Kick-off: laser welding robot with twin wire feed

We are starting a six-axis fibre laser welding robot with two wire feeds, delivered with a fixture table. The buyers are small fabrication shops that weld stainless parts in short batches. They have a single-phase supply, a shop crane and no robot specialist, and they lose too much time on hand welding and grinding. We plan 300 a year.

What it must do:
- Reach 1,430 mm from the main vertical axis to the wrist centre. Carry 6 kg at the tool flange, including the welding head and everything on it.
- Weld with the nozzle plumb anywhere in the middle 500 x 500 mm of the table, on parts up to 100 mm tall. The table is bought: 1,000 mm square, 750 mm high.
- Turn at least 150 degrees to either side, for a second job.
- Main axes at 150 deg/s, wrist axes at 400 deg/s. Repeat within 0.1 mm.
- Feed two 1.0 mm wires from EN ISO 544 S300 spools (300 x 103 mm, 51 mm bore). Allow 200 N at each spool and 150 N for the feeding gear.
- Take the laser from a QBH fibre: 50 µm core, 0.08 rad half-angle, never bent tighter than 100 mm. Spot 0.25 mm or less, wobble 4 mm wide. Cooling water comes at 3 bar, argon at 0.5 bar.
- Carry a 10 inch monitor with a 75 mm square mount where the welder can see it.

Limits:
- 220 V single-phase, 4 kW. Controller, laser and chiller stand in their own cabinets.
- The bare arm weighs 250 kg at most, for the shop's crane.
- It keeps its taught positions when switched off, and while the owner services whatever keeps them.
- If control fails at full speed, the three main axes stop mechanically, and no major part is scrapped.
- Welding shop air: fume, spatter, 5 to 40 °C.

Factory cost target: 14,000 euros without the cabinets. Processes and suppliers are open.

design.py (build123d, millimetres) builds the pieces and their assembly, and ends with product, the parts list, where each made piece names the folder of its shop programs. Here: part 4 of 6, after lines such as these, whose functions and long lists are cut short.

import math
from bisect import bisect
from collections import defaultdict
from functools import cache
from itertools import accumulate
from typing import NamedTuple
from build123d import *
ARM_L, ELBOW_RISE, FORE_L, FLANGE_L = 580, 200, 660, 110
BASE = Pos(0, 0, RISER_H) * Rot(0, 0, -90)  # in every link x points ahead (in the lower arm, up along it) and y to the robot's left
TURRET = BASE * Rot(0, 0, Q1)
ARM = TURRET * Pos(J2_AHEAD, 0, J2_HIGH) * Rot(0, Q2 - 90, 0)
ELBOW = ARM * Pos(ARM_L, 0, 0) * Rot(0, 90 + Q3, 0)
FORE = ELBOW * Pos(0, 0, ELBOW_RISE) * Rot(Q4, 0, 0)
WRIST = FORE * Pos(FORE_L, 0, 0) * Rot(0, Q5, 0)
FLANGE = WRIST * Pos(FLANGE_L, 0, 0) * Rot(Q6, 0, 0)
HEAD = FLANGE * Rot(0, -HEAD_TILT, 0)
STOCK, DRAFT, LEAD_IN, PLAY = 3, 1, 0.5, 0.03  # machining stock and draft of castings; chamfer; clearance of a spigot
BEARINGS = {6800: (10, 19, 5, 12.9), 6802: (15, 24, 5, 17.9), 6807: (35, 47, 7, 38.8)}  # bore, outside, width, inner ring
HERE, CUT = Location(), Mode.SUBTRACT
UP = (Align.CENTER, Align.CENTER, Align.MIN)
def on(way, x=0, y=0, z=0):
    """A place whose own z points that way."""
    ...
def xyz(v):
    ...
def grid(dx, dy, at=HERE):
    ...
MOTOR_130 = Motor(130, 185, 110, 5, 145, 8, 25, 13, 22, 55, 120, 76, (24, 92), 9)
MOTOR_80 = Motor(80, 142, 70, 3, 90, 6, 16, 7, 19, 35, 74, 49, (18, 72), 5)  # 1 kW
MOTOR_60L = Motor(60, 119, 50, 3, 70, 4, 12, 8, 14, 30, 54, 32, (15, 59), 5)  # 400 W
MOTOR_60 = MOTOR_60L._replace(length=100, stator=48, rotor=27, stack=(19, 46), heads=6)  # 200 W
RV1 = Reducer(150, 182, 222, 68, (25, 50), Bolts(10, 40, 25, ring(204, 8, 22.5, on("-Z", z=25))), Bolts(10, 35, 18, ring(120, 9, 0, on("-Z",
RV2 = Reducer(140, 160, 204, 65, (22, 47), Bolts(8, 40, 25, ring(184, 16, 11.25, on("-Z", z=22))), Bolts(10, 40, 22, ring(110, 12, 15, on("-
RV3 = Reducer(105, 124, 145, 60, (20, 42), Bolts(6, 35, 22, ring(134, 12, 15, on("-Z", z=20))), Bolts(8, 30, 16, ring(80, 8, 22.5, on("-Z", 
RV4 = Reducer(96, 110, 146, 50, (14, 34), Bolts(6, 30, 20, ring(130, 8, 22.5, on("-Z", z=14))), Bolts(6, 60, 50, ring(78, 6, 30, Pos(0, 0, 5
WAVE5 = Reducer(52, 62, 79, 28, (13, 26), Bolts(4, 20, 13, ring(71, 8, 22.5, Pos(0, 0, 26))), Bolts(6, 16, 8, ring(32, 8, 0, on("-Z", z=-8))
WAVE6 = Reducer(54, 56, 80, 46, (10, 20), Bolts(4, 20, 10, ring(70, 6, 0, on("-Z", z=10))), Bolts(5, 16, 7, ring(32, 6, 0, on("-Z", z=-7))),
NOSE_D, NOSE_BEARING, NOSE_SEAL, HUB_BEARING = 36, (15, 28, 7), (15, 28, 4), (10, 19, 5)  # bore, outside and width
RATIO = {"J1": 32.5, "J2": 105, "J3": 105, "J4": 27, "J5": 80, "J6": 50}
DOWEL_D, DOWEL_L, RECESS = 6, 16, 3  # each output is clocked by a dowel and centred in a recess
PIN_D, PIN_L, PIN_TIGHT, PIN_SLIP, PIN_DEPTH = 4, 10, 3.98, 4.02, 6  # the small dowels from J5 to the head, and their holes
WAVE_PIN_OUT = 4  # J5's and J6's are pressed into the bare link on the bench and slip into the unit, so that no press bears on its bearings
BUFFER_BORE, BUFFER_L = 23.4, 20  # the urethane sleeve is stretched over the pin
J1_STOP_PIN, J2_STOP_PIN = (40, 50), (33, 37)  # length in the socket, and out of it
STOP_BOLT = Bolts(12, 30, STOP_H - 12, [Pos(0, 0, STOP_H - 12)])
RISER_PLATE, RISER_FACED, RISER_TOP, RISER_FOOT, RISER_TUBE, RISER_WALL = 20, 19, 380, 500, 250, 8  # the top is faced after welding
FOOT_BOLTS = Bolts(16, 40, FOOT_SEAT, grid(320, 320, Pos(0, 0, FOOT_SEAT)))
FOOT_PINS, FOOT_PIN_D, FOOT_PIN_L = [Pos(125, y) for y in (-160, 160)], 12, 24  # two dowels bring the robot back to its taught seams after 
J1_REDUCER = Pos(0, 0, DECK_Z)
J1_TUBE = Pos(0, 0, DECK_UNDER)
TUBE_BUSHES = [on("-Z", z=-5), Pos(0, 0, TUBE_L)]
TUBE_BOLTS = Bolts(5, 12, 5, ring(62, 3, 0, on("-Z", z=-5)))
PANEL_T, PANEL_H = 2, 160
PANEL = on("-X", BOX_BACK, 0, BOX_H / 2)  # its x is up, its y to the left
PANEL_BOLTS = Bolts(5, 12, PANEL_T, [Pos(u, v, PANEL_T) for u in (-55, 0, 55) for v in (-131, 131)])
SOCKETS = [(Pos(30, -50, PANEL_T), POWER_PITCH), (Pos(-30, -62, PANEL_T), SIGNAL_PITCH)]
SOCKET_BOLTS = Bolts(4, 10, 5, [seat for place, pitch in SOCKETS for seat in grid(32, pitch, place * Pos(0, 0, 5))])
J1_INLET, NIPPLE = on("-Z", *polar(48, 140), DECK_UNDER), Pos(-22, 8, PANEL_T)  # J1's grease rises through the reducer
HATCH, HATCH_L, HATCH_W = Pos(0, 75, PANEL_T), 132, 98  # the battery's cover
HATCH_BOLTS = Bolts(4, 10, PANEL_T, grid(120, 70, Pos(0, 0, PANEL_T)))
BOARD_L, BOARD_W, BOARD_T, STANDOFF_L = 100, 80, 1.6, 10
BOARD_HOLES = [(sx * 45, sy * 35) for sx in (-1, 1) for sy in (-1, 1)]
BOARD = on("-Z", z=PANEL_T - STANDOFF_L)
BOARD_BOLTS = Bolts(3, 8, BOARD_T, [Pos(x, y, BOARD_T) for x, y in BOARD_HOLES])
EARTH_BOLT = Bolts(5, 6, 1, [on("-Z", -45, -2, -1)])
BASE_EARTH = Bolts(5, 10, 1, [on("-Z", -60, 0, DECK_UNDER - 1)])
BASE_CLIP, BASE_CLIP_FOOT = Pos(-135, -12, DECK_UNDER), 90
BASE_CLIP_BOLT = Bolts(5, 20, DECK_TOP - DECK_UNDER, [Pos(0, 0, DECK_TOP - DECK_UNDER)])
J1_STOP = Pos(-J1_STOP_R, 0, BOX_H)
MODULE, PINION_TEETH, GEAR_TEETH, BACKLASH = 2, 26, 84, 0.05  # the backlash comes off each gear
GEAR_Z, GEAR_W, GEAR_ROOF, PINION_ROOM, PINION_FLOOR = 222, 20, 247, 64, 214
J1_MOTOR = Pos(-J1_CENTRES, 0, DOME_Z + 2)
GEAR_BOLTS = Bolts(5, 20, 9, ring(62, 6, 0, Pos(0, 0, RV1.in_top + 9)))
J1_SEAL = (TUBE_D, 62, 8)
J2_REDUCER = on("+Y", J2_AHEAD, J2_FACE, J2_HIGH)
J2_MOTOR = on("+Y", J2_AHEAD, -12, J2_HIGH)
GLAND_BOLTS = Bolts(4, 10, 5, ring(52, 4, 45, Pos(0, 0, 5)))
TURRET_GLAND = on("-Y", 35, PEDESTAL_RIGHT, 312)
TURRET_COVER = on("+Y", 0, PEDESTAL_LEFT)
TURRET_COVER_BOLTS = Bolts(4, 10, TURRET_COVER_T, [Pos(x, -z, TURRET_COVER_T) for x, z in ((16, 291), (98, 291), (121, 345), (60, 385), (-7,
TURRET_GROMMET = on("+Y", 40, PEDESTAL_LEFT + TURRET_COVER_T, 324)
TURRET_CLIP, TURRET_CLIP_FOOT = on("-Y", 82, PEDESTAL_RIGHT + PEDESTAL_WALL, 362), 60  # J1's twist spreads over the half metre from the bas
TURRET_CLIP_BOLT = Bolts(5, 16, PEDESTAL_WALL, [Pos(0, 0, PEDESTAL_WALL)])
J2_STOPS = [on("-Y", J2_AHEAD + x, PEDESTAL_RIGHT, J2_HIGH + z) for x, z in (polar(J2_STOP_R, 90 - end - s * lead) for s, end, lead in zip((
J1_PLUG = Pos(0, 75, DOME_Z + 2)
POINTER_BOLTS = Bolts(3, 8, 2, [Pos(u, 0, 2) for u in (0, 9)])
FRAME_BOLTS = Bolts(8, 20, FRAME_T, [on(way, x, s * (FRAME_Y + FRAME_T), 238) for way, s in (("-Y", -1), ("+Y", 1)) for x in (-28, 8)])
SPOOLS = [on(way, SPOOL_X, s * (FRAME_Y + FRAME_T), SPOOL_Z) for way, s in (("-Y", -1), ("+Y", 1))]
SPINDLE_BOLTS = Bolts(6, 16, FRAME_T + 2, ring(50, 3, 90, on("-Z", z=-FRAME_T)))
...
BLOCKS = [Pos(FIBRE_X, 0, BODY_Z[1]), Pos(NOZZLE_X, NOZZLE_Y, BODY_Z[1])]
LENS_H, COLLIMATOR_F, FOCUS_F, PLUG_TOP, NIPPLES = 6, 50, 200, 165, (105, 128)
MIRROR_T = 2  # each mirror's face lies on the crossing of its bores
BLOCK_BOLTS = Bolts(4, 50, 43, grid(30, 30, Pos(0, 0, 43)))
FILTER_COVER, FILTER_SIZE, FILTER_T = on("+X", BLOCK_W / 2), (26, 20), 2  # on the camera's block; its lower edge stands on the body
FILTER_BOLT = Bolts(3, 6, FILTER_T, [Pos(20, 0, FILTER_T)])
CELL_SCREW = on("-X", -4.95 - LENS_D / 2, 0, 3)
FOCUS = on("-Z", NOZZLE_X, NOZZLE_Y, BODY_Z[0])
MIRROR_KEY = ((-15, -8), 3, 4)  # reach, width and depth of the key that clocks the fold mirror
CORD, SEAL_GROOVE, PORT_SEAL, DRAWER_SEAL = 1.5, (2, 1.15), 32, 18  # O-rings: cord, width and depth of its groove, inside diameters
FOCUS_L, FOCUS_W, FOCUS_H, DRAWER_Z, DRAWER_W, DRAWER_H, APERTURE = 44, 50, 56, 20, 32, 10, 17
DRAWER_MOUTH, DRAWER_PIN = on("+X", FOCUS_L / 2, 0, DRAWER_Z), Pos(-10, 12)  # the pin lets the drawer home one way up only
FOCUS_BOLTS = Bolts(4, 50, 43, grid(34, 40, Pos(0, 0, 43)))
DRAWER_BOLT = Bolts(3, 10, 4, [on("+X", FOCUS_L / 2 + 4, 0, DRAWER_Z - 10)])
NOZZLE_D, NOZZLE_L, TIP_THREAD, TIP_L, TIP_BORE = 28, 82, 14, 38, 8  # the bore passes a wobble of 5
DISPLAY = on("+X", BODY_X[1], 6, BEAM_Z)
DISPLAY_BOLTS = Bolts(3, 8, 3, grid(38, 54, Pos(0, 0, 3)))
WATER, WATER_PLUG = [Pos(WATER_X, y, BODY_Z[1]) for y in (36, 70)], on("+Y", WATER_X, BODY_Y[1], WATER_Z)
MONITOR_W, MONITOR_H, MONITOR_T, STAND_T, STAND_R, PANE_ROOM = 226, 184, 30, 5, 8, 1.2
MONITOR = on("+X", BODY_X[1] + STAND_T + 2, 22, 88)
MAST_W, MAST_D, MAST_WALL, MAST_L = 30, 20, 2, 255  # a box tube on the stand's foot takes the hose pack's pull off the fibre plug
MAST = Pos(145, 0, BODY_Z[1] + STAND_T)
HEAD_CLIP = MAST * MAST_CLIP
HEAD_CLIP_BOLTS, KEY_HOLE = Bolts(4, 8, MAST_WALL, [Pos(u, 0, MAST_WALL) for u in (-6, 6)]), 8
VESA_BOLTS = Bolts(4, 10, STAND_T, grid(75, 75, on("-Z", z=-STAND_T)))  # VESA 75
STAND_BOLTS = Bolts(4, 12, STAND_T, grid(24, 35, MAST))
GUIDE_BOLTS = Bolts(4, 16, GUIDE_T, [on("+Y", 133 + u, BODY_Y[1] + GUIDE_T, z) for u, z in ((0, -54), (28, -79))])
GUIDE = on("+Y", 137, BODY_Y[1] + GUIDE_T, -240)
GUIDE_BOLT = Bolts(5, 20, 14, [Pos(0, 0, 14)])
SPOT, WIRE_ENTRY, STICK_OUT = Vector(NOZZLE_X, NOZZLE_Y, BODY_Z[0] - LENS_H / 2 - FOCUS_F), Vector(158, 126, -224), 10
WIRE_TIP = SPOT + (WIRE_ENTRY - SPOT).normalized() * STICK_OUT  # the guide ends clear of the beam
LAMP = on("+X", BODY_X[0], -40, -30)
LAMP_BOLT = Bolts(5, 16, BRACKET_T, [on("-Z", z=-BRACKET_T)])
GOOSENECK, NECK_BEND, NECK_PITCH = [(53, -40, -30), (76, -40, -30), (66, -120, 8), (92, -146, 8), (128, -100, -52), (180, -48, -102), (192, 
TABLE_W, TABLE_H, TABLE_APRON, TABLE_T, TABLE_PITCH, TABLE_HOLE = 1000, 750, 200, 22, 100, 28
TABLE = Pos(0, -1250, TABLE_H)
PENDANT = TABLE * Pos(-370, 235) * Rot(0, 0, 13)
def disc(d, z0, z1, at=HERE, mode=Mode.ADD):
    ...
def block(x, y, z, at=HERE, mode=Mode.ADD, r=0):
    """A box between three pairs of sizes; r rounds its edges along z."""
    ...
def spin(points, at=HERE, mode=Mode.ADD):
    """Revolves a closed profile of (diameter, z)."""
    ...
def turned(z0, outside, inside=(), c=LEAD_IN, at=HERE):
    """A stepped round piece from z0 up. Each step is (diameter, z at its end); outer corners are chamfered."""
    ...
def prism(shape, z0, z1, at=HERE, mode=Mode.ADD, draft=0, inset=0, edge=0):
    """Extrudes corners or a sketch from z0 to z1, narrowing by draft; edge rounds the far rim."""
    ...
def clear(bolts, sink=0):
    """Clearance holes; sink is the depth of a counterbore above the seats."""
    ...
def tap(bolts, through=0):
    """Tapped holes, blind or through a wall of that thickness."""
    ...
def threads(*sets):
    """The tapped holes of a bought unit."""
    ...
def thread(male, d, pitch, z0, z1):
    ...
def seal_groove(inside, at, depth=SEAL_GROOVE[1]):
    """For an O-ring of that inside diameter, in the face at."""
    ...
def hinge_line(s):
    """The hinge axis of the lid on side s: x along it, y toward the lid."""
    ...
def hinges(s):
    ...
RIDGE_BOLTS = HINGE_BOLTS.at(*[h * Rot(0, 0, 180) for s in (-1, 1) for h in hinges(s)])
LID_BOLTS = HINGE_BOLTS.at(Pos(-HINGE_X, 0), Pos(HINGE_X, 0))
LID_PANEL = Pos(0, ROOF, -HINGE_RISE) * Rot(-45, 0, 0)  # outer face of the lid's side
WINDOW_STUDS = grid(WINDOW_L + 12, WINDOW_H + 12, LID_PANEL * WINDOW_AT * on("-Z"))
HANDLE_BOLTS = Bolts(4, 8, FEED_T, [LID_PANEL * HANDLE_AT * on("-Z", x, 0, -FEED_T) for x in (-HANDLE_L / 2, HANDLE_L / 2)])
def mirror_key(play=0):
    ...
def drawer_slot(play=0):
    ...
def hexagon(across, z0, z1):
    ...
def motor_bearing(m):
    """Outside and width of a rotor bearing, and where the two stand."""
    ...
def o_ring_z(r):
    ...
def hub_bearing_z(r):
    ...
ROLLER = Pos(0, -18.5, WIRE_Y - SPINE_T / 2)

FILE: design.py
def make_fold_mirror():
    with BuildPart() as mirror_cell:
        drop = BODY_Z[1] - BEAM_Z
        turned(-drop - 14, [(PORT_D - PLAY, 0)], [(BEAM_D - 1, 0)], c=0)
        disc(BEAM_D - 2, 0, 20, on("-Y", z=-drop), CUT)
        with Locations(Pos(0, 0, -drop) * Rot(-45, 0, 0)):
            Box(BEAM_D - 2, 27, MIRROR_T, align=UP)
        disc(PORT_D - PLAY, -drop - 14, 0, mode=Mode.INTERSECT)
        prism(mirror_key(), -MIRROR_KEY[2], 0, Pos(0.2, 0))
        disc(BEAM_D - 1, -MIRROR_KEY[2], 0, mode=CUT)
        turned(0, [(LENS_D - 0.1, 6)], [(BEAM_D - 1, 6)], c=0)
    return mirror_cell.part


def make_fibre_socket():
    with BuildPart() as socket:
        turned(-10, [(PORT_D, 0), (36, 40), (33, 44), (38, 66), (35, 68), (38, 86), (27, 94)], [(16, 94)], c=1)
    return socket.part


def make_fibre_plug():
    with BuildPart() as plug:
        turned(LENS_H / 2 + COLLIMATOR_F - BLOCK_H, [(15.95, 94), (23, 140), (19, 155), (12, PLUG_TOP)], c=1)  # the fibre ends in the collimator's focus
        disc(8, 0, 24, [on("-X", z=z) for z in NIPPLES])  # cooling water
    return plug.part


def make_camera():
    with BuildPart() as camera:
        turned(-10, [(PORT_D, 0), (32, 22), (29, 26), (32, 50), (26, 62)], [(16, -6), (0, 62)], c=1)
        block((-15, 15), (-15, 15), (62, 100), r=3)
        disc(10, 100, 112)
    return camera.part


DRAWER_FACES = [on("-Z", z=DRAWER_Z - DRAWER_H / 2), Pos(0, 0, DRAWER_Z + DRAWER_H / 2)]


def make_drawer():
    with BuildPart() as drawer:
        prism(drawer_slot(0.1), -FOCUS_L / 2 - 13.5, 0, DRAWER_MOUTH)
        prism([(-16, -21, 2), (22, -21, 2), (34, -8, 8), (34, 8, 8), (22, 21, 2), (-16, 21, 2)], 0, 4, DRAWER_MOUTH)
        block((5, 5.6), (-21, 21), (3.5, 4), DRAWER_MOUTH, CUT)  # seam
        for face in DRAWER_FACES:  # the cover glass is the web between them
            disc(APERTURE - 1, -4, 0, face, CUT)
            seal_groove(DRAWER_SEAL, face * Pos(0, 0, -0.1), SEAL_GROOVE[1] - 0.1)
        disc(PIN_D + 0.2, 0, 3.3, DRAWER_MOUTH * DRAWER_PIN, CUT)
        clear(DRAWER_BOLT)
    return drawer.part


def make_thumb_screw():
    with BuildPart() as screw:
        turned(-DRAWER_BOLT.length, [(3, 0), (6, 4), (10, 7)], c=0.3)
        block((-5, 5), (-0.4, 0.4), (5.8, 7), mode=CUT)
    return screw.part


def make_display():
    with BuildPart() as display:
        block((-31, 31), (-31, 31), (0, 3), r=3)
        block((-22, 22), (-23, 23), (3, 9), r=2)
        block((-10, 12), (-18, 18), (8, 9), mode=CUT)
        clear(DISPLAY_BOLTS)
    return display.part


def make_pane(x, y, t):
    with BuildPart() as pane:
        block((-x / 2, x / 2), (-y / 2, y / 2), (0, t))
    return pane.part


SCREEN = (146, 192, 5)  # height, width, and its middle above the monitor's


def make_monitor():
    with BuildPart() as monitor:
        x, y = MONITOR_H / 2, MONITOR_W / 2
        block((-x + 14, x - 14), (-y + 14, y - 14), (0, 14), r=12)
        prism([(-x, -y, 6), (x, -y, 6), (x, y, 6), (-x, y, 6)], 14, MONITOR_T, edge=2)
        block((-SCREEN[0] / 2 - PANE_ROOM, SCREEN[0] / 2 + PANE_ROOM), (-SCREEN[1] / 2 - PANE_ROOM, SCREEN[1] / 2 + PANE_ROOM), (MONITOR_T - 4, MONITOR_T), Pos(SCREEN[2], 0), CUT)
        block((4 - x, 22 - x), (-y - 12, 2 - y), (16, 27), r=2)  # the video plug's housing
        disc(7, MONITOR_T, MONITOR_T + 1.2, [Pos(-x + 11, v) for v in range(-64, 65, 16)])
        tap(VESA_BOLTS)
    return monitor.part


def make_wire_guide():
    with BuildPart() as guide:
        local = lambda p: (GUIDE.inverse() * Pos(p)).position
        tip, entry = local(WIRE_TIP), local(WIRE_ENTRY)
        run, line = (entry - tip).length, Plane(tip, z_dir=entry - tip).location
        disc(20, 0, 14)
        block((2, 22), (-6, 8), (2, 14))
        spin([(0, 0), (2.5, 0), (6, 22), (6, 26), (10, 26), (10, run - 34), (8, run - 34), (8, run - 26), (0, run - 26)], line)
        block((-8, 8), (-8, 8), (run - 50, run - 40), line, r=2)
        block((-11, 11), (-7, 7), (run - 28, run), line, r=2)
        link = tip + (entry - tip) * ((run - 45) / run)
        disc(9, 0, (link - Vector(16, 1, 9)).length, Plane((16, 1, 9), z_dir=link - Vector(16, 1, 9)).location)
        clear(GUIDE_BOLT, sink=6)
    return guide.part


def make_lamp():
    with BuildPart() as lamp:
        points = [Vector(p) for p in GOOSENECK]
        with BuildLine() as neck:
            FilletPolyline(*points, radius=NECK_BEND)
        with BuildSketch(Plane(points[0], z_dir=(1, 0, 0))):
            Circle(5)
        sweep(path=neck.line)
        line = neck.wire()
        disc(11, -1, 1, [Plane(line @ (s / line.length), z_dir=line % (s / line.length)).location for s in range(8, int(line.length) - 6, NECK_PITCH)])
        turned(0, [(16, 14)], at=LAMP)
        fins = [(d, 14 + 2.5 * k) for k, d in enumerate([28, 33] * 7, 1)]
        turned(-2, [(14, 6), (26, 14), *fins, (30, 56)], [(0, 53), (26, 56)], c=0, at=Plane(points[-1], z_dir=points[-1] - points[-2]).location)
        tap(LAMP_BOLT.at(LAMP))
    return lamp.part


# ---------------------------------------------------------------- the table and what lies on it
def make_table():
    with BuildPart() as table:  # system 28: 28 mm holes on a 100 mm grid
        half, steps = TABLE_W / 2, range(-450, 451, TABLE_PITCH)
        block((-half, half), (-half, half), (-TABLE_APRON, 0), r=4)
        block((TABLE_T - half, half - TABLE_T), (TABLE_T - half, half - TABLE_T), (-TABLE_APRON, -TABLE_T), mode=CUT)
        for leg in grid(800, 800):
            block((-35, 35), (-35, 35), (30 - TABLE_H, -TABLE_T), leg, r=8)
        disc(110, -TABLE_H, 30 - TABLE_H, grid(800, 800))
        sides = [Rot(0, 0, a) * on("-Y", x, -half, -100) for a in range(0, 360, 90) for x in steps]
        disc(TABLE_HOLE, -TABLE_T, 0, [Pos(x, y) for x in steps for y in steps] + sides, CUT)
    return table.part


def make_pendant():
    with BuildPart() as pendant:
        prism([(-130, -92, 22), (130, -92, 22), (130, 92, 22), (-130, 92, 22)], 36, 0, draft=12)
        disc(22, 120, 150, on("-X", 0, 60, 20))
        spin([(0, 148), (19, 148), (13, 215), (0, 215)], on("-X", 0, 60, 20))
    return pendant.part

def make_pendant_face():
    with BuildPart() as face:
        prism([(-130, -92, 22), (130, -92, 22), (130, 92, 22), (-130, 92, 22)], 36, 50, edge=5)
        block((-112 - PANE_ROOM, 72 + PANE_ROOM), (-52 - PANE_ROOM, 64 + PANE_ROOM), (47, 50), mode=CUT)
        block((-7, 7), (-9, 9), (49.2, 50), [Pos(x, -72) for x in range(-100, 70, 20)], CUT, r=2)
        disc(18, 50, 54, [Pos(102, y) for y in (-5, 28)])
        disc(20, 50, 57, Pos(102, 62))
        block((-9, 9), (-1.5, 1.5), (57, 76), Pos(102, 62))  # key switch
    return face.part


def make_knob(d, height):
    with BuildPart() as knob:
        turned(0, [(0.7 * d, 0.45 * height), (d, height)], c=2.5)
    return knob.part


CLAMP_Z = 44


def make_clamp_socket():
    """Its peg stands in a table hole at the origin."""
    with BuildPart() as socket:
        turned(-TABLE_T, [(TABLE_HOLE - 0.1, 0), (38, 10), (30, CLAMP_Z - 11)])
        turned(-24, [(46, 24)], [(20, 24)], c=3, at=on("+X", z=CLAMP_Z))
    return socket.part


def make_clamp(reach):
    """A socket with its spindle, whose pad is at x = reach."""
    with BuildPart() as clamp:
        add(make_clamp_socket())
        turned(-75, [(20, reach - 20), (28, reach - 10), (40, reach)], c=1, at=on("+X", z=CLAMP_Z))
    return clamp.part


def make_spare_clamp():
    with BuildPart() as clamp:
        turned(-75, [(20, -24), (44, 24), (20, 34), (30, 46), (44, 58)], c=2)
    return clamp.part


def make_clamp_grip():
    with BuildPart() as grip:
        spin([(20, -55), (32, -55), (36, -62), (34, -74), (28, -86), (35, -120), (39, -150), (35, -170), (22, -176), (0, -176), (0, -75), (20, -75)])
    return grip.part


def make_locking_pin(height):
    with BuildPart() as pin:
        head = [(40, 8), (14, height - 6), (30, height)] if height > 30 else [(40, 9), (34, 13), (40, height)]
        turned(-TABLE_T, [(TABLE_HOLE - 0.1, 0), *head], [(0, height - 5), (12, height)], c=1)
    return pin.part


def make_pipe_sample(d, height):
    with BuildPart() as pipe:
        turned(0, [(d, height / 2 - 4), (d + 4, height / 2 + 4), (d, height)], [(d - 12, height)], c=1.5)
    return pipe.part


def make_flange_sample():
    with BuildPart() as fitting:
        turned(0, [(78, 10), (54, 38), (80, 48), (52, 68), (76, 78), (44, 86), (56, 118)], [(36, 118)], c=3)
    return fitting.part


def make_scriber():
    with BuildPart() as scriber:
        hexagon(9, -62, 62)
        spin([(0, -62), (1.5, -62), (12, -22), (12, 62), (0, 62)], mode=Mode.INTERSECT)
    return scriber.part


def make_flat_sample(length, width, t):
    """Two sheets with their seam."""
    with BuildPart() as sample:
        block((-length / 2, length / 2), (-width / 2, width / 2), (0, t))
        disc(3, 6 - length / 2, length / 2 - 6, on("+X", z=t - 0.5))
    return sample.part


def make_work():
    with BuildPart() as work:
        block((-38, 38), (-60, 60), (0, 58), r=3)
        block((-38, 38), (-105, -15), (58, 66))
        block((-0.4, 0.4), (-105, -15), (62, 66), mode=CUT)
        turned(50, [(32, 150)], [(0, 60), (24, 150)], at=on("+Y", z=CLAMP_Z - 4))
    return work.part


def make_stop_block():
    with BuildPart() as stop:
        block((-38, 38), (-26, 26), (0, 70), r=3)
        block((-26, 26), (-30, 30), (12, 58), mode=CUT)
        block((-38, 38), (-26, -18), (0, 70), r=3)
    return stop.part


def make_conduit_clip():
    with BuildPart() as clip:
        block((-14, 14), (-8, 8), (-6, 6), r=2)
        disc(CONDUIT_D, -6, 6, [Pos(-5, 0), Pos(5, 0)], CUT)
    return clip.part


# ================================================================ where each copy goes, in the order of assembly
PLACES, BODIES = defaultdict(list), defaultdict(list, ground=[])


def copies(name, body, *places):
    """Registers copies of a piece on a body, and gives their names."""
    names = [f"{name}-{len(PLACES[name]) + k + 1}" for k in range(len(places))]
    PLACES[name] += places
    BODIES[body] += names
    return names


def way(place, z=1):
    return Plane(place).z_dir * z


def put(names, place, travel):
    """One step: the copies come from the side the place's z points to, or from the opposite side if travel is negative."""
    return [{"put": names, "from": xyz(way(place, math.copysign(1, travel))), "travel": abs(travel)}]


def fit(name, body, place, travel, along=None):
    return put(copies(name, body, place), along or place, travel)


def each(name, body, places, travel):
    return [step for place in places for step in fit(name, body, place, travel)]


def screw(bolts, body, *frames, name=None):
    steps = defaultdict(list)
    for place in bolts.at(*frames).seats:
        steps[tuple(xyz(way(place)))] += copies(name or f"Screw M{bolts.size}x{bolts.length}", body, place)
    return [{"put": names, "from": list(direction), "travel": bolts.length + 2} for direction, names in steps.items()]


def clinch_nuts(bolts, t, body, frame):
    places = [frame * seat * on("-Z", z=-bolts.grip - t) for seat in bolts.seats]
    return put(copies(f"Clinch nut M{bolts.size}", body, *places), places[0], 6)


def group(name, steps, place=None, travel=0):
    """Steps that are done aside; with a place, the group is then put in."""
    return [{"group": name, "steps": steps}] + (put(["@" + name], place, travel) if place else [])


def motor(kind, m, body, rotor, place, clocked=HERE):
    parts = [copy for part in ("case", "stator", "brake", "encoder") for copy in copies(f"{kind} {part}", body, place)]
    parts += copies(f"{kind} bearing", body, *[place * Pos(0, 0, z) for z in motor_bearing(m)[2]])
    return parts + copies(f"{kind} rotor", rotor, place * clocked)


def reducer(joint, r, case, output, drive, place, turned_on, clocked=HERE):
    """turned_on is the same place on the link that carries the output."""
    parts = copies(f"{joint} reducer case", case, place) + copies(f"{joint} reducer output", output, turned_on) + copies(f"{joint} reducer input", drive, place * clocked)
    if r.nose:
        parts += copies(f"{joint} input bearing", case, place * Pos(0, 0, r.nose - NOSE_SEAL[2] - NOSE_BEARING[2])) + copies(f"{joint} input seal", case, place * on("-Z", z=r.nose))
        return parts + copies(f"{joint} hub bearing", output, turned_on * Pos(0, 0, hub_bearing_z(r)))
    return parts + copies(f"{joint} O-ring", case, place * Pos(0, 0, o_ring_z(r)))


def bearing(number, inner, outer, place):
    return copies(f"Bearing {number} inner", inner, place) + copies(f"Bearing {number} outer", outer, place)


def dowel(r, body, place):
    return fit("Dowel", body, place * r.dowel * Pos(0, 0, -DOWEL_L / 2), 20)


def pins(body, *faces, out=PIN_L / 2):
    """Small dowels, pressed into the faces until they stand out so far."""
    return each("Small dowel", body, [face * Pos(0, 0, out - PIN_L) for face in faces], 12)


def buffers(name, bolt, body, *places):
    return each(name, body, places, 14) + screw(bolt, body, *places)


def stop_pins(joint, pin, body, *places):
    return each(f"{joint} stop pin", body, places, pin[0] + 4) + each("Stop buffer", body, [place * Pos(0, 0, pin[1] - BUFFER_L) for place in places], BUFFER_L + 4)


def vent_plugs(body, frame, passages):
    return each("Grease plug", body, [frame * at * Pos(0, 0, -0.5) for at, _ in passages], 14)


def earthed(bolt, body, frame):
    return fit("Earth lug", body, frame * bolt.seats[0] * Pos(0, 0, -bolt.grip), 20) + screw(bolt, body, frame)


def small_pulley(body, place, travel=30):
    steps = fit("Small pulley", body, place, 20) + fit("Set screw M4x5", body, place * on("+Y", 0, 12, 5.2), 8)
    return group(f"{body} pulley", steps + fit("Pulley cheek", body, place * Pos(0, 0, HUB_L + CHEEK_T + TEETH_W), 4), place, travel)


def large_pulley(body, place, travel=30):
    return group(f"{body} pulley", fit("Large pulley", body, place, 20) + fit("Set screw M4x5", body, place * on("+Y", 0, 12, 5.2), 8), place, travel)


def belt(name, body, frame, a, b):
    """Between the points a and b of the frame's plane."""
    place = frame * Pos(*a) * Rot(0, 0, math.degrees(math.atan2(b[1] - a[1], b[0] - a[0])))
    return [{"put": copies(name, body, place), "in_place": "wound"}]  # an endless belt, slipped on while its motor is slack


def wrist_drive(joint, place, plate, wheel, pulley_at, travel):
    steps = put(motor("Wrist motor", MOTOR_60, "forearm", f"{joint} rotor", place), place, 40) + fit("Motor plate", "forearm", plate, -40) + screw(MOTOR_60.bolts, "forearm", place)
    steps += wheel(f"{joint} rotor", place * pulley_at, travel)
    return group(f"{joint} drive", steps, place, -140)


OUTWARD, MID_BELT = on("-Z", z=FLOOR_Y - PULLEY_Y), HUB_L + CHEEK_T + TEETH_W / 2


def fit_stand():
    steps = fit("Riser foot", "ground", HERE, 50) + fit("Riser column", "ground", Pos(0, 0, RISER_PLATE), 50) + fit("Riser top", "ground", BASE, 50)
    return steps + each("Foot dowel", "ground", [BASE * pin * Pos(0, 0, -FOOT_PIN_L / 2) for pin in FOOT_PINS], 20)


def fit_shoulder():
    rv1, motor1, gear = TURRET * J1_REDUCER, TURRET * J1_MOTOR, TURRET * Pos(0, 0, GEAR_Z)
    gearing = put(reducer("J1", RV1, "turret", "ground", "J1 input", rv1, BASE * J1_REDUCER), rv1, 50) + fit("Centre gear", "J1 input", gear, 20) + screw(GEAR_BOLTS, "J1 input", rv1)
    steps = fit("Turret", "turret", TURRET, 50) + fit("J1 lip seal", "turret", TURRET * on("-Z", z=GEAR_ROOF + J1_SEAL[2]), 70)
    steps += group("J1 gearing", gearing, TURRET, -80) + screw(RV1.case_bolts, "turret", rv1)
    base = fit("Base", "ground", BASE, 50) + dowel(RV1, "ground", BASE * J1_REDUCER) + earthed(BASE_EARTH, "ground", BASE) + fit("Hose fitting", "ground", BASE * J1_INLET, 8)
    base += fit("Base clip", "ground", BASE * BASE_CLIP, -140) + screw(BASE_CLIP_BOLT, "ground", BASE * BASE_CLIP) + stop_pins("J1", J1_STOP_PIN, "ground", BASE * J1_STOP)
    steps += group("base", base, BASE, -80) + screw(RV1.out_bolts, "ground", BASE * J1_REDUCER)
    tube = fit("J1 cable tube", "ground", BASE * J1_TUBE, 20) + each("Tube bush", "ground", [BASE * J1_TUBE * end for end in TUBE_BUSHES], 14)
    steps += group("J1 tube", tube, BASE, -280) + screw(TUBE_BOLTS, "ground", BASE * J1_TUBE)
    steps = group("shoulder", steps, BASE, 60) + screw(FOOT_BOLTS, "ground", BASE) + vent_plugs("turret", TURRET, TURRET_VENTS)
    half_tooth = Rot(0, 0, 180 / PINION_TEETH)
    pinion = motor1 * half_tooth * Pos(0, 0, GEAR_Z - 1.5 - J1_MOTOR.position.Z)
    drive = put(motor("Main motor", MOTOR_130, "turret", "J1 rotor", motor1, half_tooth), motor1, 50) + fit("J1 pinion", "J1 rotor", pinion, -50) + fit("Set screw M6x8", "J1 rotor", pinion * on("+Y", 0, 19, 32), 12)
    steps += group("J1 drive", drive, motor1, 70) + screw(MOTOR_130.bolts, "turret", motor1) + fit("Grease plug", "turret", TURRET * J1_PLUG, 14)
    rv2, motor2 = TURRET * J2_REDUCER, TURRET * J2_MOTOR
    steps += put(reducer("J2", RV2, "turret", "arm", "J2 rotor", rv2, ARM * ARM_LOW), rv2, -70) + screw(RV2.case_bolts, "turret", rv2, name="Shoulder bolt")
    steps += put(motor("Main motor", MOTOR_130, "turret", "J2 rotor", motor2), motor2, 130) + screw(MOTOR_130.bolts, "turret", motor2) + screw(RV2.draw_bolt, "J2 rotor", rv2)
    steps += stop_pins("J2", J2_STOP_PIN, "turret", *[TURRET * p for p in J2_STOPS]) + fit("Zero pointer", "turret", TURRET * J2_POINTER, 10) + screw(POINTER_BOLTS, "turret", TURRET * J2_POINTER)
    steps += fit("Harness gland", "turret", TURRET * TURRET_GLAND, 20) + screw(GLAND_BOLTS, "turret", TURRET * TURRET_GLAND)
    hand_hole, clip = TURRET * TURRET_COVER, TURRET * TURRET_CLIP
    steps += [{"put": copies("Turret clip", "turret", clip), "path": [xyz(way(hand_hole, 2)), xyz(way(TURRET, -20)), xyz(way(hand_hole, 140))]}] + screw(TURRET_CLIP_BOLT, "turret", clip)
    cover = fit("Turret cover", "turret", TURRET, 20, hand_hole) + fit("Grommet", "turret", TURRET * TURRET_GROMMET, 20)
    return steps + group("turret cover", cover, hand_hole, 20) + screw(TURRET_COVER_BOLTS, "turret", hand_hole)


def fit_arm():
    low, top, rv3, motor3 = ARM * ARM_LOW, ARM * ARM_TOP, ELBOW * J3_REDUCER, ELBOW * J3_MOTOR
    arm = fit("Lower arm", "arm", ARM, 50) + dowel(RV2, "arm", low) + dowel(RV3, "arm", top)
    arm += each("Grease plug", "arm", [place * on("-Z", z=-r.out_bolts.grip) for place, r in ((low, RV2), (top, RV3))], 14)
    for clip, (hub, *_, reach, _) in zip(ARM_CLIPS, ARM_HUBS):  # each clip comes in through the nearer window
        moves = [(0, -0.5, 0), (hub.position.X + reach - clip.position.X, 0, 0), (0, -90, 0)]
        arm += [{"put": copies("Arm clip", "arm", ARM * clip), "path": [xyz((ARM * Pos(move)).position - ARM.position) for move in moves]}] + screw(ARM_CLIP_BOLT, "arm", ARM * clip)
    arm += buffers("Short buffer", STOP_BOLT, "arm", ARM * J3_BUFFER)
    steps = group("lower arm", arm, low, -40) + screw(RV2.out_bolts, "arm", low) + earthed(ARM_EARTH, "arm", ARM)
    elbow = fit("Elbow housing", "elbow", ELBOW, 50) + vent_plugs("elbow", ELBOW, ELBOW_VENTS)
    elbow += put(reducer("J3", RV3, "elbow", "arm", "J3 rotor", rv3, top, Rot(0, 0, -90)), rv3, -70) + screw(RV3.case_bolts, "elbow", rv3)
    elbow += put(motor("Elbow motor", MOTOR_80, "elbow", "J3 rotor", motor3), motor3, 140) + screw(MOTOR_80.bolts, "elbow", motor3) + screw(RV3.draw_bolt, "J3 rotor", rv3)
    steps += group("elbow", elbow, top, 40) + screw(RV3.out_bolts, "arm", top)
    rv4, root, quill = ELBOW * J4_REDUCER, FORE * FORE_ROOT, ELBOW * QUILL
    gearing = put(reducer("J4", RV4, "elbow", "forearm", "J4 input", rv4, root), rv4, 50) + fit("J4 quill", "J4 input", quill, 20) + screw(QUILL_BOLTS, "J4 input", quill)
    steps += group("J4 gearing", gearing, rv4, -200) + screw(RV4.case_bolts, "elbow", rv4)
    guard = fit("Cable guard", "forearm", root, 30) + fit("Guard ring", "forearm", root * Pos(0, 0, -RING_T - 0.05), -16)
    fore = fit("Forearm", "forearm", FORE, 50) + dowel(RV4, "forearm", root) + group("cable guard", guard, root, 30) + fit("Channel plug", "forearm", FORE * CHANNEL, 30)
    clip = FORE * FORE_CLIP  # it comes in through the J6 motor's window
    fore += [{"put": copies("Lead clip", "forearm", clip), "path": [xyz(way(clip, -4)), xyz(way(FORE, 60)), xyz(way(clip, -140))]}] + screw(FORE_CLIP_BOLT, "forearm", clip)
    steps += group("forearm", fore, root, -210) + screw(RV4.out_bolts, "forearm", root)
    holder, motor4 = ELBOW * J4_HOLDER, ELBOW * J4_MOTOR
    steps += put(bearing(6807, "J4 input", "elbow", quill * Pos(0, 0, QUILL_SEAT)), quill, 80) + fit("J4 bearing holder", "elbow", holder, 80) + screw(HOLDER_BOLTS, "elbow", holder)
    drive = put(motor("Roll motor", MOTOR_60L, "elbow", "J4 rotor", motor4), motor4, 40) + fit("Motor plate", "elbow", motor4, -40) + screw(MOTOR_60.bolts, "elbow", motor4) + small_pulley("J4 rotor", motor4 * OUTWARD)
    steps += group("J4 drive", drive, motor4, -190) + [{"put": copies("Key", "J4 input", quill * QUILL_KEY), "path": [xyz(way(quill * QUILL_KEY, 10)), xyz(way(quill, 80))]}]
    wheel = holder * Pos(0, 0, PULLEY_Y - FLOOR_Y)
    steps += group("J4 pulley", fit("J4 pulley", "J4 input", wheel, 20) + fit("Set screw M4x5", "J4 input", wheel * on("+Y", 0, QUILL_FLAT + 5, 5.2), 8), wheel, 70)
    steps += belt("J4 belt", "elbow", wheel * Pos(0, 0, MID_BELT), (-J4_CENTRES, 0), (0, 0)) + screw(PLATE_BOLTS, "elbow", motor4)
    shield = ELBOW * SHIELD
    plate = fit("J4 shield", "elbow", shield, 20) + fit("Lead clip", "elbow", shield * SHIELD_CLIP, -10) + screw(SHIELD_CLIP_BOLT, "elbow", shield * SHIELD_CLIP)
    return steps + each("Shield spacer", "elbow", [holder * spacer for spacer in SPACERS], 70) + group("J4 shield", plate, shield, 50) + screw(SHIELD_BOLTS, "elbow", shield)


def fit_wrist():
    hub, rv5, rv6 = FORE * Pos(FORE_L, 0, 0), WRIST * J5_REDUCER, WRIST * J6_REDUCER
    case5, cross, out6 = hub * J5_REDUCER, WRIST * on("+Y"), FLANGE * on("-X", J6_REDUCER.position.X - FLANGE_L)
    housing = fit("Wrist housing", "wrist", WRIST, 20) + pins("wrist", rv5 * WAVE5.pin, out=WAVE_PIN_OUT) + vent_plugs("wrist", WRIST, WRIST_VENTS)
    between_tines = [xyz(way(cross, WAVE_PIN_OUT / 2)), xyz(way(FORE * on("+X"), 130))]  # held to the left, so that its dowel passes the right tine
    steps = group("wrist", housing) + [{"put": ["@wrist"], "path": between_tines}]
    steps += put(reducer("J5", WAVE5, "forearm", "wrist", "J5 input", case5, rv5), case5, 60) + screw(WAVE5.case_bolts, "forearm", case5) + screw(WAVE5.out_bolts, "wrist", rv5)
    half_tooth = Rot(0, 0, 180 / MITRE_TEETH)
    gear = WRIST * on("+X") * half_tooth
    gearing = put(reducer("J6", WAVE6, "wrist", "flange", "J6 input", rv6, out6, half_tooth.inverse()), rv6, 50)
    gearing += fit("Shim", "J6 input", gear * Pos(0, 0, TRUNNION_IN), -30) + fit("Mitre gear", "J6 input", gear, -30) + fit("Set screw M4x5", "J6 input", gear * on("+X", 10.5, 0, MITRE_SCREW_Z), 8)
    steps += group("J6 gearing", gearing, rv6, -100) + screw(WAVE6.case_bolts, "wrist", rv6)
    shaft = fit("Cross shaft", "cross shaft", cross, 20) + put(bearing(6802, "cross shaft", "wrist", cross * Pos(0, 0, OUTER_BEARING_Y)), cross, 40)
    cartridge = fit("Trunnion", "wrist", cross, 50) + group("shaft and bearing", shaft, cross, 70) + put(bearing(6802, "cross shaft", "wrist", cross * Pos(0, 0, TRUNNION_IN)), cross, -25)
    cartridge += fit("Cross shaft seal", "wrist", cross * on("-Z", z=PULLEY_Y - 0.5), -35)
    cartridge += fit("Mitre gear", "cross shaft", cross, -20) + fit("Set screw M4x5", "cross shaft", cross * on("+X", 10.5, 0, MITRE_SCREW_Z), 8)
    cartridge += fit("Key", "cross shaft", cross * on("+X", 4, 0, PULLEY_Y + 12), 10)
    side = hub * on("+Y")
    steps += group("cross shaft", cartridge, cross, 90) + screw(TRUNNION_BOLTS, "wrist", cross)
    steps += put(bearing(6807, "wrist", "forearm", side * Pos(0, 0, TRUNNION_JOURNAL)), side, 50) + fit("Bearing retainer", "forearm", side, 50) + screw(RETAINER_BOLTS, "forearm", side)
    steps += small_pulley("cross shaft", cross * Pos(0, 0, PULLEY_Y))
    wheel = case5 * Pos(0, 0, WAVE5.nose + 1)
    pair = fit("J5 pulley", "J5 input", wheel, 20) + fit("Set screw M3x5", "J5 input", wheel * J5_PULLEY_SCREW * Pos(0, 0, 12), 10) + fit("Pulley cheek", "J5 input", wheel * Pos(0, 0, CHEEK_T + TEETH_W), 4)
    plane = lambda y: FORE * on("-Y", 0, y)
    steps += group("J5 pulley", pair, wheel, 30) + wrist_drive("J5", FORE * J5_MOTOR, FORE * J5_MOTOR, large_pulley, OUTWARD, 30)
    steps += belt("J5 belt", "forearm", plane(-PULLEY_Y - MID_BELT), tuple(J5_AT)[:2], (FORE_L, 0)) + screw(PLATE_BOLTS, "forearm", FORE * J5_MOTOR)
    idler = FORE * IDLER
    steps += fit("Idler seat", "forearm", idler, 40) + wrist_drive("J6", FORE * J6_MOTOR, FORE * J6_PLATE, small_pulley, Pos(0, 0, -IDLER_Z - HUB_L - CHEEK_T - TEETH_W), -30)
    # Each belt goes over its flanged pulley while it is quite slack: the idler then slides into the inner belt, and the outer belt onto the idler.
    # Idler and motor are pulled taut in that order with a spring balance, and screwed down.
    steps += belt("J6 motor belt", "forearm", plane(FLOOR_Y + IDLER_Z + TEETH_W / 2), tuple(J6_AT)[:2], tuple(IDLER_AT)[:2])
    wheel, top = idler * Pos(0, 0, IDLER_Z), IDLER_L - 2 - BEARINGS[6800][2]
    pair = fit("Idler pulley", "idler", wheel, 20) + put(bearing(6800, "forearm", "idler", wheel), wheel, -10) + put(bearing(6800, "forearm", "idler", wheel * Pos(0, 0, top)), wheel, 12)
    end = idler * Pos(0, 0, IDLER_END)
    steps += group("idler", pair, idler, 30) + fit("Idler washer", "forearm", end, 10) + fit("Idler screw", "forearm", end * Pos(0, 0, 1), 10)
    steps += belt("J6 wrist belt", "forearm", plane(PULLEY_Y + MID_BELT), tuple(IDLER_AT)[:2], (FORE_L, 0))
    steps += screw(IDLER_BOLTS, "forearm", idler) + screw(PLATE_BOLTS, "forearm", FORE * J6_PLATE)
    face = FLANGE * on("+X")
    flange = fit("Tool flange", "flange", face, 30) + pins("flange", out6 * WAVE6.pin, out=WAVE_PIN_OUT)
    steps += fit("J6 lip seal", "wrist", WRIST * on("-X", COLLAR_X[1]), -20) + group("tool flange", flange, face, 30)
    return steps + screw(WAVE6.out_bolts, "flange", out6)

def fit_covers():
    panel, hatch, cover = BASE * PANEL, BASE * PANEL * HATCH, ARM * ARM_COVER
    plate = fit("Connector plate", "ground", panel, 20)
    for bolts in (EARTH_BOLT, SOCKET_BOLTS, HATCH_BOLTS.at(HATCH)):
        plate += clinch_nuts(bolts, PANEL_T, "ground", panel)
    for name, (place, _) in zip(("Harness socket", "Encoder socket"), SOCKETS):
        plate += fit(name, "ground", panel * place, 25)
    plate += screw(SOCKET_BOLTS, "ground", panel) + earthed(EARTH_BOLT, "ground", panel)
    plate += fit("Grease nipple", "ground", panel * NIPPLE, 30) + fit("Nut M8", "ground", panel * NIPPLE * on("-Z", z=-PANEL_T), 30)
    steps = group("connector plate", plate, panel, 60) + screw(PANEL_BOLTS, "ground", panel)
    battery = fit("Battery cover", "ground", hatch, 20) + put(copies("Standoff", "ground", *[hatch * BOARD * Pos(x, y, -STANDOFF_L) for x, y in BOARD_HOLES]), hatch, 15)
    battery += fit("Battery board", "ground", hatch * BOARD, 20) + screw(BOARD_BOLTS, "ground", hatch * BOARD)
    steps += group("battery", battery, hatch, 50) + screw(HATCH_BOLTS, "ground", hatch)
    plate = fit("Arm cover", "arm", cover, 20) + fit("Pack clip", "arm", cover * PACK_CLIP, -10) + screw(PACK_CLIP_BOLT, "arm", cover * PACK_CLIP)
    steps += group("arm cover", plate, cover, 20) + screw(ARM_COVER_BOLTS, "arm", cover)
    for s, hand in ((-1, "Right"), (1, "Left")):
        steps += fit(f"{hand} fork cover", "forearm", FORE, 30 * s, FORE * on("+Y")) + screw(FORK_BOLTS[s], "forearm", FORE)
    guide = ELBOW * ELBOW_CLIP
    right = fit("Right elbow cover", "elbow", ELBOW, 20) + fit("Elbow clip", "elbow", guide, -10) + screw(ELBOW_CLIP_BOLT, "elbow", guide)
    steps += group("right elbow cover", right, guide, -30) + screw(SIDE_BOLTS[-1], "elbow", ELBOW)
    steps += fit("Left elbow cover", "elbow", ELBOW, 30, guide) + screw(SIDE_BOLTS[1], "elbow", ELBOW)
    steps += fit("Harness gland", "elbow", ELBOW * ELBOW_GLAND, 20) + screw(GLAND_BOLTS, "elbow", ELBOW * ELBOW_GLAND)
    steps += fit("J3 motor cup", "elbow", ELBOW * CUP, 60) + screw(CUP_BOLTS, "elbow", ELBOW * CUP)
    steps += fit("Elbow back plate", "elbow", ELBOW, 20, ELBOW * on("-X")) + screw(BACK_BOLTS, "elbow", ELBOW)
    steps += fit("Zero pointer", "elbow", ELBOW * J3_POINTER, 10) + screw(POINTER_BOLTS, "elbow", ELBOW * J3_POINTER)
    for body, place in (("arm", ARM * ARM_MARK), ("elbow", ELBOW * J4_MARK), *[("forearm", FORE * mark) for mark in J5_MARKS]):
        steps += fit("Zero plate", body, place, 10) + screw(ZERO_BOLTS, body, place)
    return steps


def lid_place(s, x=0):
    return ELBOW * FEEDER * hinge_line(s) * Pos(x, 0) * Rot(LID_OPEN[s] - 45, 0, 0)


SIDES = {-1: "right", 1: "left"}


def fit_feeder():
    back, bar = TURRET * on("-X"), TURRET * BAR
    frame = fit("Spool frame", "turret", TURRET, 20) + fit("Liner bar", "turret", bar, 20, back) + screw(BAR_BOLTS, "turret", bar)
    frame += each("Liner fitting", "turret", [bar * place * end for place in BAR_PORTS for end in (HERE, on("-Z", z=-BAR_W))], 14)
    steps = group("spool frame", frame, back, 340) + screw(FRAME_BOLTS, "turret", TURRET)
    for side, spool in zip(SIDES.values(), SPOOLS):
        place, body = TURRET * spool, f"{side} spool"
        steps += fit("Spool hood", "turret", place, 20) + put(copies("Spool spindle", "turret", place) + copies("Spool hub", body, place), place, 130)
        steps += screw(SPINDLE_BOLTS, "turret", place) + fit("Wire spool", body, place, 130) + fit("Spool nut", body, place, 30)
    box = ELBOW * FEEDER
    case = fit("Feeder case", "elbow", box, 20) + fit("Feeder spine", "elbow", box, 230) + screw(CASE_BOLTS, "elbow", box, name="Case screw")
    case += group("ridge", fit("Feeder ridge", "elbow", box, 20) + clinch_nuts(RIDGE_BOLTS, RIDGE_T, "elbow", box), box, 20) + each("Lead grommet", "elbow", [box * place for place in FEED_LEADS], 8)
    steps += fit("Feeder deck", "elbow", ELBOW, 20) + screw(DECK_BOLTS, "elbow", ELBOW)
    steps += put(copies("Feeder spacer", "elbow", *[box * s * Pos(0, 0, -FEED_BOLTS.grip) for s in FEED_BOLTS.seats]), box, 20)
    steps += group("feeder case", case, box, 20) + put(copies("Washer M6", "elbow", *[box * s * Pos(0, 0, -WASHER_T) for s in FEED_BOLTS.seats]), box, 10) + screw(FEED_BOLTS, "elbow", box)
    steps += each("Liner fitting", "elbow", [box * p for p in FEED_FITTINGS], 14) + each("Nut M8", "elbow", [box * p * on("-Z", z=-FEED_T) for p in FEED_FITTINGS], 10)
    for (s, side), drive in zip(SIDES.items(), FEED_DRIVES):
        place, lid, body = box * drive, lid_place(s), f"{side} lid"
        unit = copies("Feed drive", "elbow", place) + copies("Feed roller", f"{side} roller", place * ROLLER) + copies("Feed knob", "elbow", place * on("+Y", KNOB_X, 50, ROLLER.position.Z))
        steps += put(unit, place, 110) + screw(DRIVE_BOLTS, "elbow", place)
        panel = lid * LID_PANEL
        door = fit("Feeder lid", body, lid, 20) + clinch_nuts(LID_BOLTS, FEED_T, body, lid) + put(copies("Window stud", body, *[lid * stud for stud in WINDOW_STUDS]), panel, 12)
        door += fit("Lid window", body, panel * WINDOW_AT * Pos(0, 0, -FEED_T), -12) + put(copies("Lock nut M3", body, *[lid * stud * Pos(0, 0, FEED_T + 3) for stud in WINDOW_STUDS]), panel, -8)
        door += fit("Lid handle", body, panel * HANDLE_AT, 10) + screw(HANDLE_BOLTS, body, lid)
        fixed = [box * h * Rot(0, 0, 180) for h in hinges(s)]
        for place, x in zip(fixed, (-HINGE_X, HINGE_X)):
            door += put(copies("Hinge leaf", "elbow", place) + copies("Hinge knuckle", body, lid_place(s, x)), lid, 20) + screw(HINGE_BOLTS, body, lid_place(s, x), name="Hinge screw")
        steps += group(body, door, box, 30) + screw(HINGE_BOLTS, "elbow", *fixed, name="Hinge screw")
    post, saddle = ELBOW * POST, ELBOW * SADDLE
    stand = fit("Post foot", "elbow", post, 20) + fit("Post", "elbow", post * Pos(0, 0, POST_FOOT_T), 20) + fit("Saddle floor", "elbow", saddle, 20)
    stand += fit("Saddle cheek", "elbow", saddle * on("-Y", 0, -SADDLE_W / 2), 20) + fit("Saddle cheek", "elbow", saddle * on("-Y", 0, SADDLE_W / 2 + SADDLE_T), -20)
    names = screw(POST_BOLTS, "elbow", post)[0]["put"]
    sideways = [{"put": [name], "path": [xyz(way(post, 40)), xyz(way(post * on("+Y"), math.copysign(150, seat.position.Y)))]} for name, seat in zip(names, POST_BOLTS.seats)]
    return steps + group("saddle", stand, post, 20) + sideways + [{"put": copies("Pack strap", "elbow", *[saddle * strap for strap in STRAPS]), "in_place": "tied"}]


def fit_head():
    tool, focus, (fibre, camera) = HEAD * TOOL, HEAD * FOCUS, [HEAD * b for b in BLOCKS]
    adapter = fit("Head adapter", "flange", tool, 10) + pins("flange", *[tool * pin * on("-Z") for pin in (TOOL_PIN, *ADAPTER_PINS)])
    steps = group("adapter", adapter, tool, 10) + screw(TOOL_BOLTS, "flange", tool)
    steps += fit("Head bracket", "flange", HEAD, 10, tool) + screw(ADAPTER_BOLTS, "flange", tool)
    head = fit("Head body", "flange", HEAD, 20) + pins("flange", *[HEAD * pin for pin in BODY_PINS]) + each("Beam stop", "flange", [HEAD * mouth for mouth in BEAM_STOPS], 12)
    for axis, galvo, cap in zip("XY", GALVOS, CAPS):
        head += fit(f"Galvo {axis}", "flange", HEAD * galvo, 50) + screw(GALVO_BOLTS, "flange", HEAD * galvo) + fit("Galvo cap", "flange", HEAD * cap, 25) + screw(CAP_BOLTS, "flange", HEAD * cap)
        head += fit("Lead grommet", "flange", HEAD * cap * CAP_LEAD, 8)
    in_groove = Pos(0, 0, CORD / 2 - SEAL_GROOVE[1])
    head += each("Port seal", "flange", [place * in_groove for place in (fibre, camera, focus)], 5)
    head += fit("Collimator lens", "flange", fibre, 10) + fit("Fold mirror", "flange", camera, 60)
    for place in (fibre, camera):
        head += fit("Optics block", "flange", place, 15) + screw(BLOCK_BOLTS, "flange", place) + fit("Set screw M3x5", "flange", place * CELL_SCREW, 7)
    head += fit("Filter cover", "flange", camera * FILTER_COVER, 10) + screw(FILTER_BOLT, "flange", camera * FILTER_COVER)
    head += fit("Focus lens", "flange", focus, 10) + fit("Focus block", "flange", focus, 15) + screw(FOCUS_BOLTS, "flange", focus) + fit("Set screw M3x5", "flange", focus * CELL_SCREW, 9)
    drawer = copies("Cover glass drawer", "flange", focus) + copies("Drawer seal", "flange", *[focus * face * in_groove for face in DRAWER_FACES])
    head += pins("flange", focus * DRAWER_MOUTH * DRAWER_PIN, out=3) + put(drawer, focus * DRAWER_MOUTH, 45) + screw(DRAWER_BOLT, "flange", focus, name="Thumb screw")
    head += fit("Nozzle", "flange", focus * Pos(0, 0, FOCUS_H), 15) + fit("Nozzle tip", "flange", focus * Pos(0, 0, FOCUS_H + NOZZLE_L), 15)
    head += each("Hose fitting", "flange", [HEAD * w for w in WATER] + [focus * on("+Y", 0, FOCUS_W / 2, 35)], 8)
    head += fit("Set screw M6x6", "flange", HEAD * WATER_PLUG, 8)
    display = HEAD * DISPLAY
    head += put(copies("Head display", "flange", display) + copies("Head display glass", "flange", display * Pos(1, 0, 8)), display, 15) + screw(DISPLAY_BOLTS, "flange", display)
    head += fit("Guide arm", "flange", HEAD, 10, HEAD * on("+Y")) + screw(GUIDE_BOLTS, "flange", HEAD)
    head += fit("Wire guide", "flange", HEAD * GUIDE, 5) + screw(GUIDE_BOLT, "flange", HEAD * GUIDE)
    front, monitor = HEAD * on("+X"), HEAD * MONITOR
    steps += group("head", head, front, 20) + screw(BODY_BOLTS, "flange", HEAD)
    screen = put(copies("Monitor", "flange", monitor) + copies("Monitor screen", "flange", monitor * Pos(SCREEN[2], 0, MONITOR_T - 4)), monitor, 20)
    stand = fit("Monitor stand", "flange", HEAD, 20) + fit("Clamp mast", "flange", HEAD * MAST, 20)
    screen += group("stand", stand, front, -10) + screw(VESA_BOLTS, "flange", monitor)
    steps += group("monitor", screen, front, 60) + screw(STAND_BOLTS, "flange", HEAD)
    steps += fit("Fibre socket", "flange", fibre * Pos(0, 0, BLOCK_H), 15) + fit("Camera", "flange", camera * Pos(0, 0, BLOCK_H), 15)
    steps += fit("Lamp", "flange", HEAD, 10, HEAD * on("-Y")) + screw(LAMP_BOLT, "flange", HEAD * LAMP)
    steps += fit("Fibre plug", "flange", fibre * Pos(0, 0, BLOCK_H), 100) + fit("Head clip", "flange", HEAD * HEAD_CLIP, -10)
    return steps + [step | {"travel": MAST_W + 10} for step in screw(HEAD_CLIP_BOLTS, "flange", HEAD * HEAD_CLIP)]


def fit_table():
    steps, pendant = fit("Table", "ground", TABLE, 50), PENDANT
    unit = copies("Pendant", "ground", pendant) + copies("Pendant face", "ground", pendant) + copies("Pendant screen", "ground", pendant * Pos(-20, 6, 47))
    steps += put(unit + copies("Stop button", "ground", pendant * Pos(104, -52, 50)) + copies("Pendant knob", "ground", pendant * on("-Y", 92, -92, 36)), TABLE, 30)
    steps += fit("Workpiece", "ground", TABLE * Pos(-70, -50), 30) + fit("Stop block", "ground", TABLE * Pos(-104, -220), 30)
    for name, place in (("Long clamp", TABLE * Pos(-250, -50)), ("Short clamp", TABLE * Pos(50, -50) * Rot(0, 0, 180))):
        steps += put(copies(name, "ground", place) + copies(f"{name} grip", "ground", place * on("+X", z=CLAMP_Z)), TABLE, 40)
    for x, y, heading in ((452, 58, 205), (452, -46, 216)):
        place = TABLE * Pos(x, y, 22) * Rot(0, 0, heading) * on("+X")
        steps += put(copies("Spare clamp", "ground", place) + copies("Spare clamp grip", "ground", place), TABLE, 30)
    for name, spots in (("Tall pin", [(450, -150), (450, -450)]), ("Short pin", [(450, -250), (450, -350)]), ("Wide pipe sample", [(32, 459), (292, 359)]),
                        ("Pipe sample", [(98, 466), (443, 395)]), ("Flange sample", [(166, 456), (250, 456)]), ("Clamp socket", [(450, 250)]),
                        ("Strip sample", [(425, -186)]), ("Plate sample", [(345, -450)])):
        steps += each(name, "ground", [TABLE * Pos(*spot) for spot in spots], 130)
    return steps + fit("Scriber", "ground", TABLE * Pos(-355, 92, 4.5) * Rot(0, 90, 0) * Rot(0, 0, 90), 20, TABLE)


def placed(name, piece):
    return [place * piece for place in PLACES[name]]


# ================================================================ the list of pieces
def made(material, finish, *names, **words):
    return {name: {"folder": name.lower().replace(" ", "_"), "material": material, "finish": finish, **words} for name in names}


def buy(name, bought, finish, material, grams, **words):
    return {name: {"bought": bought, "finish": finish, "material": material, "grams": grams, **words}}


def buy_motor(kind, m, bought, *grams):
    looks = {"case": (BLACK, "aluminium"), "stator": ("copper", "steel"), "rotor": ("steel", "steel"), "brake": ("steel", "steel"), "encoder": ("green plastic", "plastic"), "bearing": ("steel", "steel")}
    parts = {name: piece for (part, look), mass in zip(looks.items(), grams) for name, piece in buy(f"{kind} {part}", bought, *look, mass).items()}
    parts[f"{kind} rotor"]["threads"] = threads(m.centre_tap)
    return parts


def buy_reducer(joint, r, kind, torque, grams, finish="steel", input_taps=()):
    bought = f"{kind} reducer {RATIO[joint]}:1, {torque} N m, {r.flange_d} mm flange, with main bearing and its seal" + ", input shaft on two bearings and sealed" * bool(r.nose)
    parts = buy(f"{joint} reducer case", bought, finish, "steel", grams[0]) | buy(f"{joint} reducer input", bought, "steel", "steel", grams[2], threads=threads(*input_taps))
    parts |= buy(f"{joint} reducer output", bought, finish, "steel", grams[1], threads=threads(*[r.out_bolts] * (r is not RV4)))
    if r.nose:
        parts |= buy(f"{joint} input bearing", bought, "steel", "steel", 16) | buy(f"{joint} hub bearing", bought, "steel", "steel", 5)
    return parts | buy(f"{joint} input seal" if r.nose else f"{joint} O-ring", bought, "black rubber", "rubber NBR", 1.5)


def standard(name, bought, finish="steel"):
    return {name: {"bought": bought, "finish": finish}}


WHITE, BLACK, SILVER, RED = "#f2f2ef paint", "#121214 paint", "aluminium", "#c8161c plastic"
A356, BAR_STOCK, SHEET_ALU, PLATE_STEEL, SHEET_STEEL = "aluminium A356", "aluminium 6061-T6", "aluminium 5052-H32", "mild steel S235", "steel DC01"


def made_pieces():
    nozzle_thread, tip_thread = (PORT_D, PORT_PITCH), (TIP_THREAD, 1)
    return {
        **made(PLATE_STEEL, BLACK, "Riser foot", "Riser column", "Riser top"),
        **made("cast iron", BLACK, "Base"),
        **made("ductile iron", WHITE, "Turret"),
        **made(A356, WHITE, "Lower arm", "Elbow housing", "Forearm", "Wrist housing", "Right fork cover", "Left fork cover", "Right elbow cover", "Left elbow cover", "J3 motor cup"),  # the foundry solution-treats the four links and ages them to T6 before they are milled
        **made("alloy steel 42CrMo4", "steel", "J1 pinion", "Centre gear"),
        **made("steel C45", "steel", "J1 cable tube", "J4 quill", "Idler seat", "Trunnion", "Cross shaft"),
        **made("steel C45", "blackened steel", "Tool flange"),
        **made("structural steel S355", "blackened steel", "J1 stop pin", "J2 stop pin"),
        **made(BAR_STOCK, SILVER, "J4 bearing holder", "Bearing retainer", "Small pulley", "Large pulley", "J4 pulley", "J5 pulley", "Idler pulley", "Pulley cheek", "Head body", "Galvo cap", "Optics block"),
        **made(BAR_STOCK, SILVER, "Focus block", threads=thread(False, *nozzle_thread, FOCUS_H - 12, FOCUS_H)),
        **made(BAR_STOCK, SILVER, "Nozzle", threads=thread(True, *nozzle_thread, -10, -3) + thread(False, *tip_thread, NOZZLE_L - 12, NOZZLE_L)),
        **made("copper", "copper", "Nozzle tip", threads=thread(True, *tip_thread, -9, -2)),
        **made(BAR_STOCK, "black anodised aluminium", "Head adapter", "Head bracket", "Beam stop"),
        **made("acetal (POM)", "black plastic", "Cable guard", "Tube bush", "Feeder spacer"),
        **made(SHEET_STEEL, BLACK, "Connector plate", "Battery cover"),
        **made(SHEET_STEEL, "blackened steel", "Zero pointer", "Zero plate"),
        **made(SHEET_STEEL, WHITE, "Saddle floor", "Saddle cheek"),
        **made(PLATE_STEEL, WHITE, "Post foot", "Post", "Spool frame"),
        **made(BAR_STOCK, WHITE, "Liner bar"),
        **made(BAR_STOCK, BLACK, "Clamp mast"),
        **made(PLATE_STEEL, "zinc steel", "Motor plate"),
        **made(SHEET_ALU, WHITE, "Elbow back plate", "Arm cover", "Turret cover"),
        **made(SHEET_ALU, SILVER, "J4 shield", "Filter cover"),
        **made(SHEET_ALU, BLACK, "Feeder deck", "Feeder case", "Feeder spine", "Feeder ridge", "Feeder lid", "Monitor stand", "Guide arm"),
        **made("acrylic", "clear", "Lid window"),
        **made("FR4", "green", "Battery board"),
    }
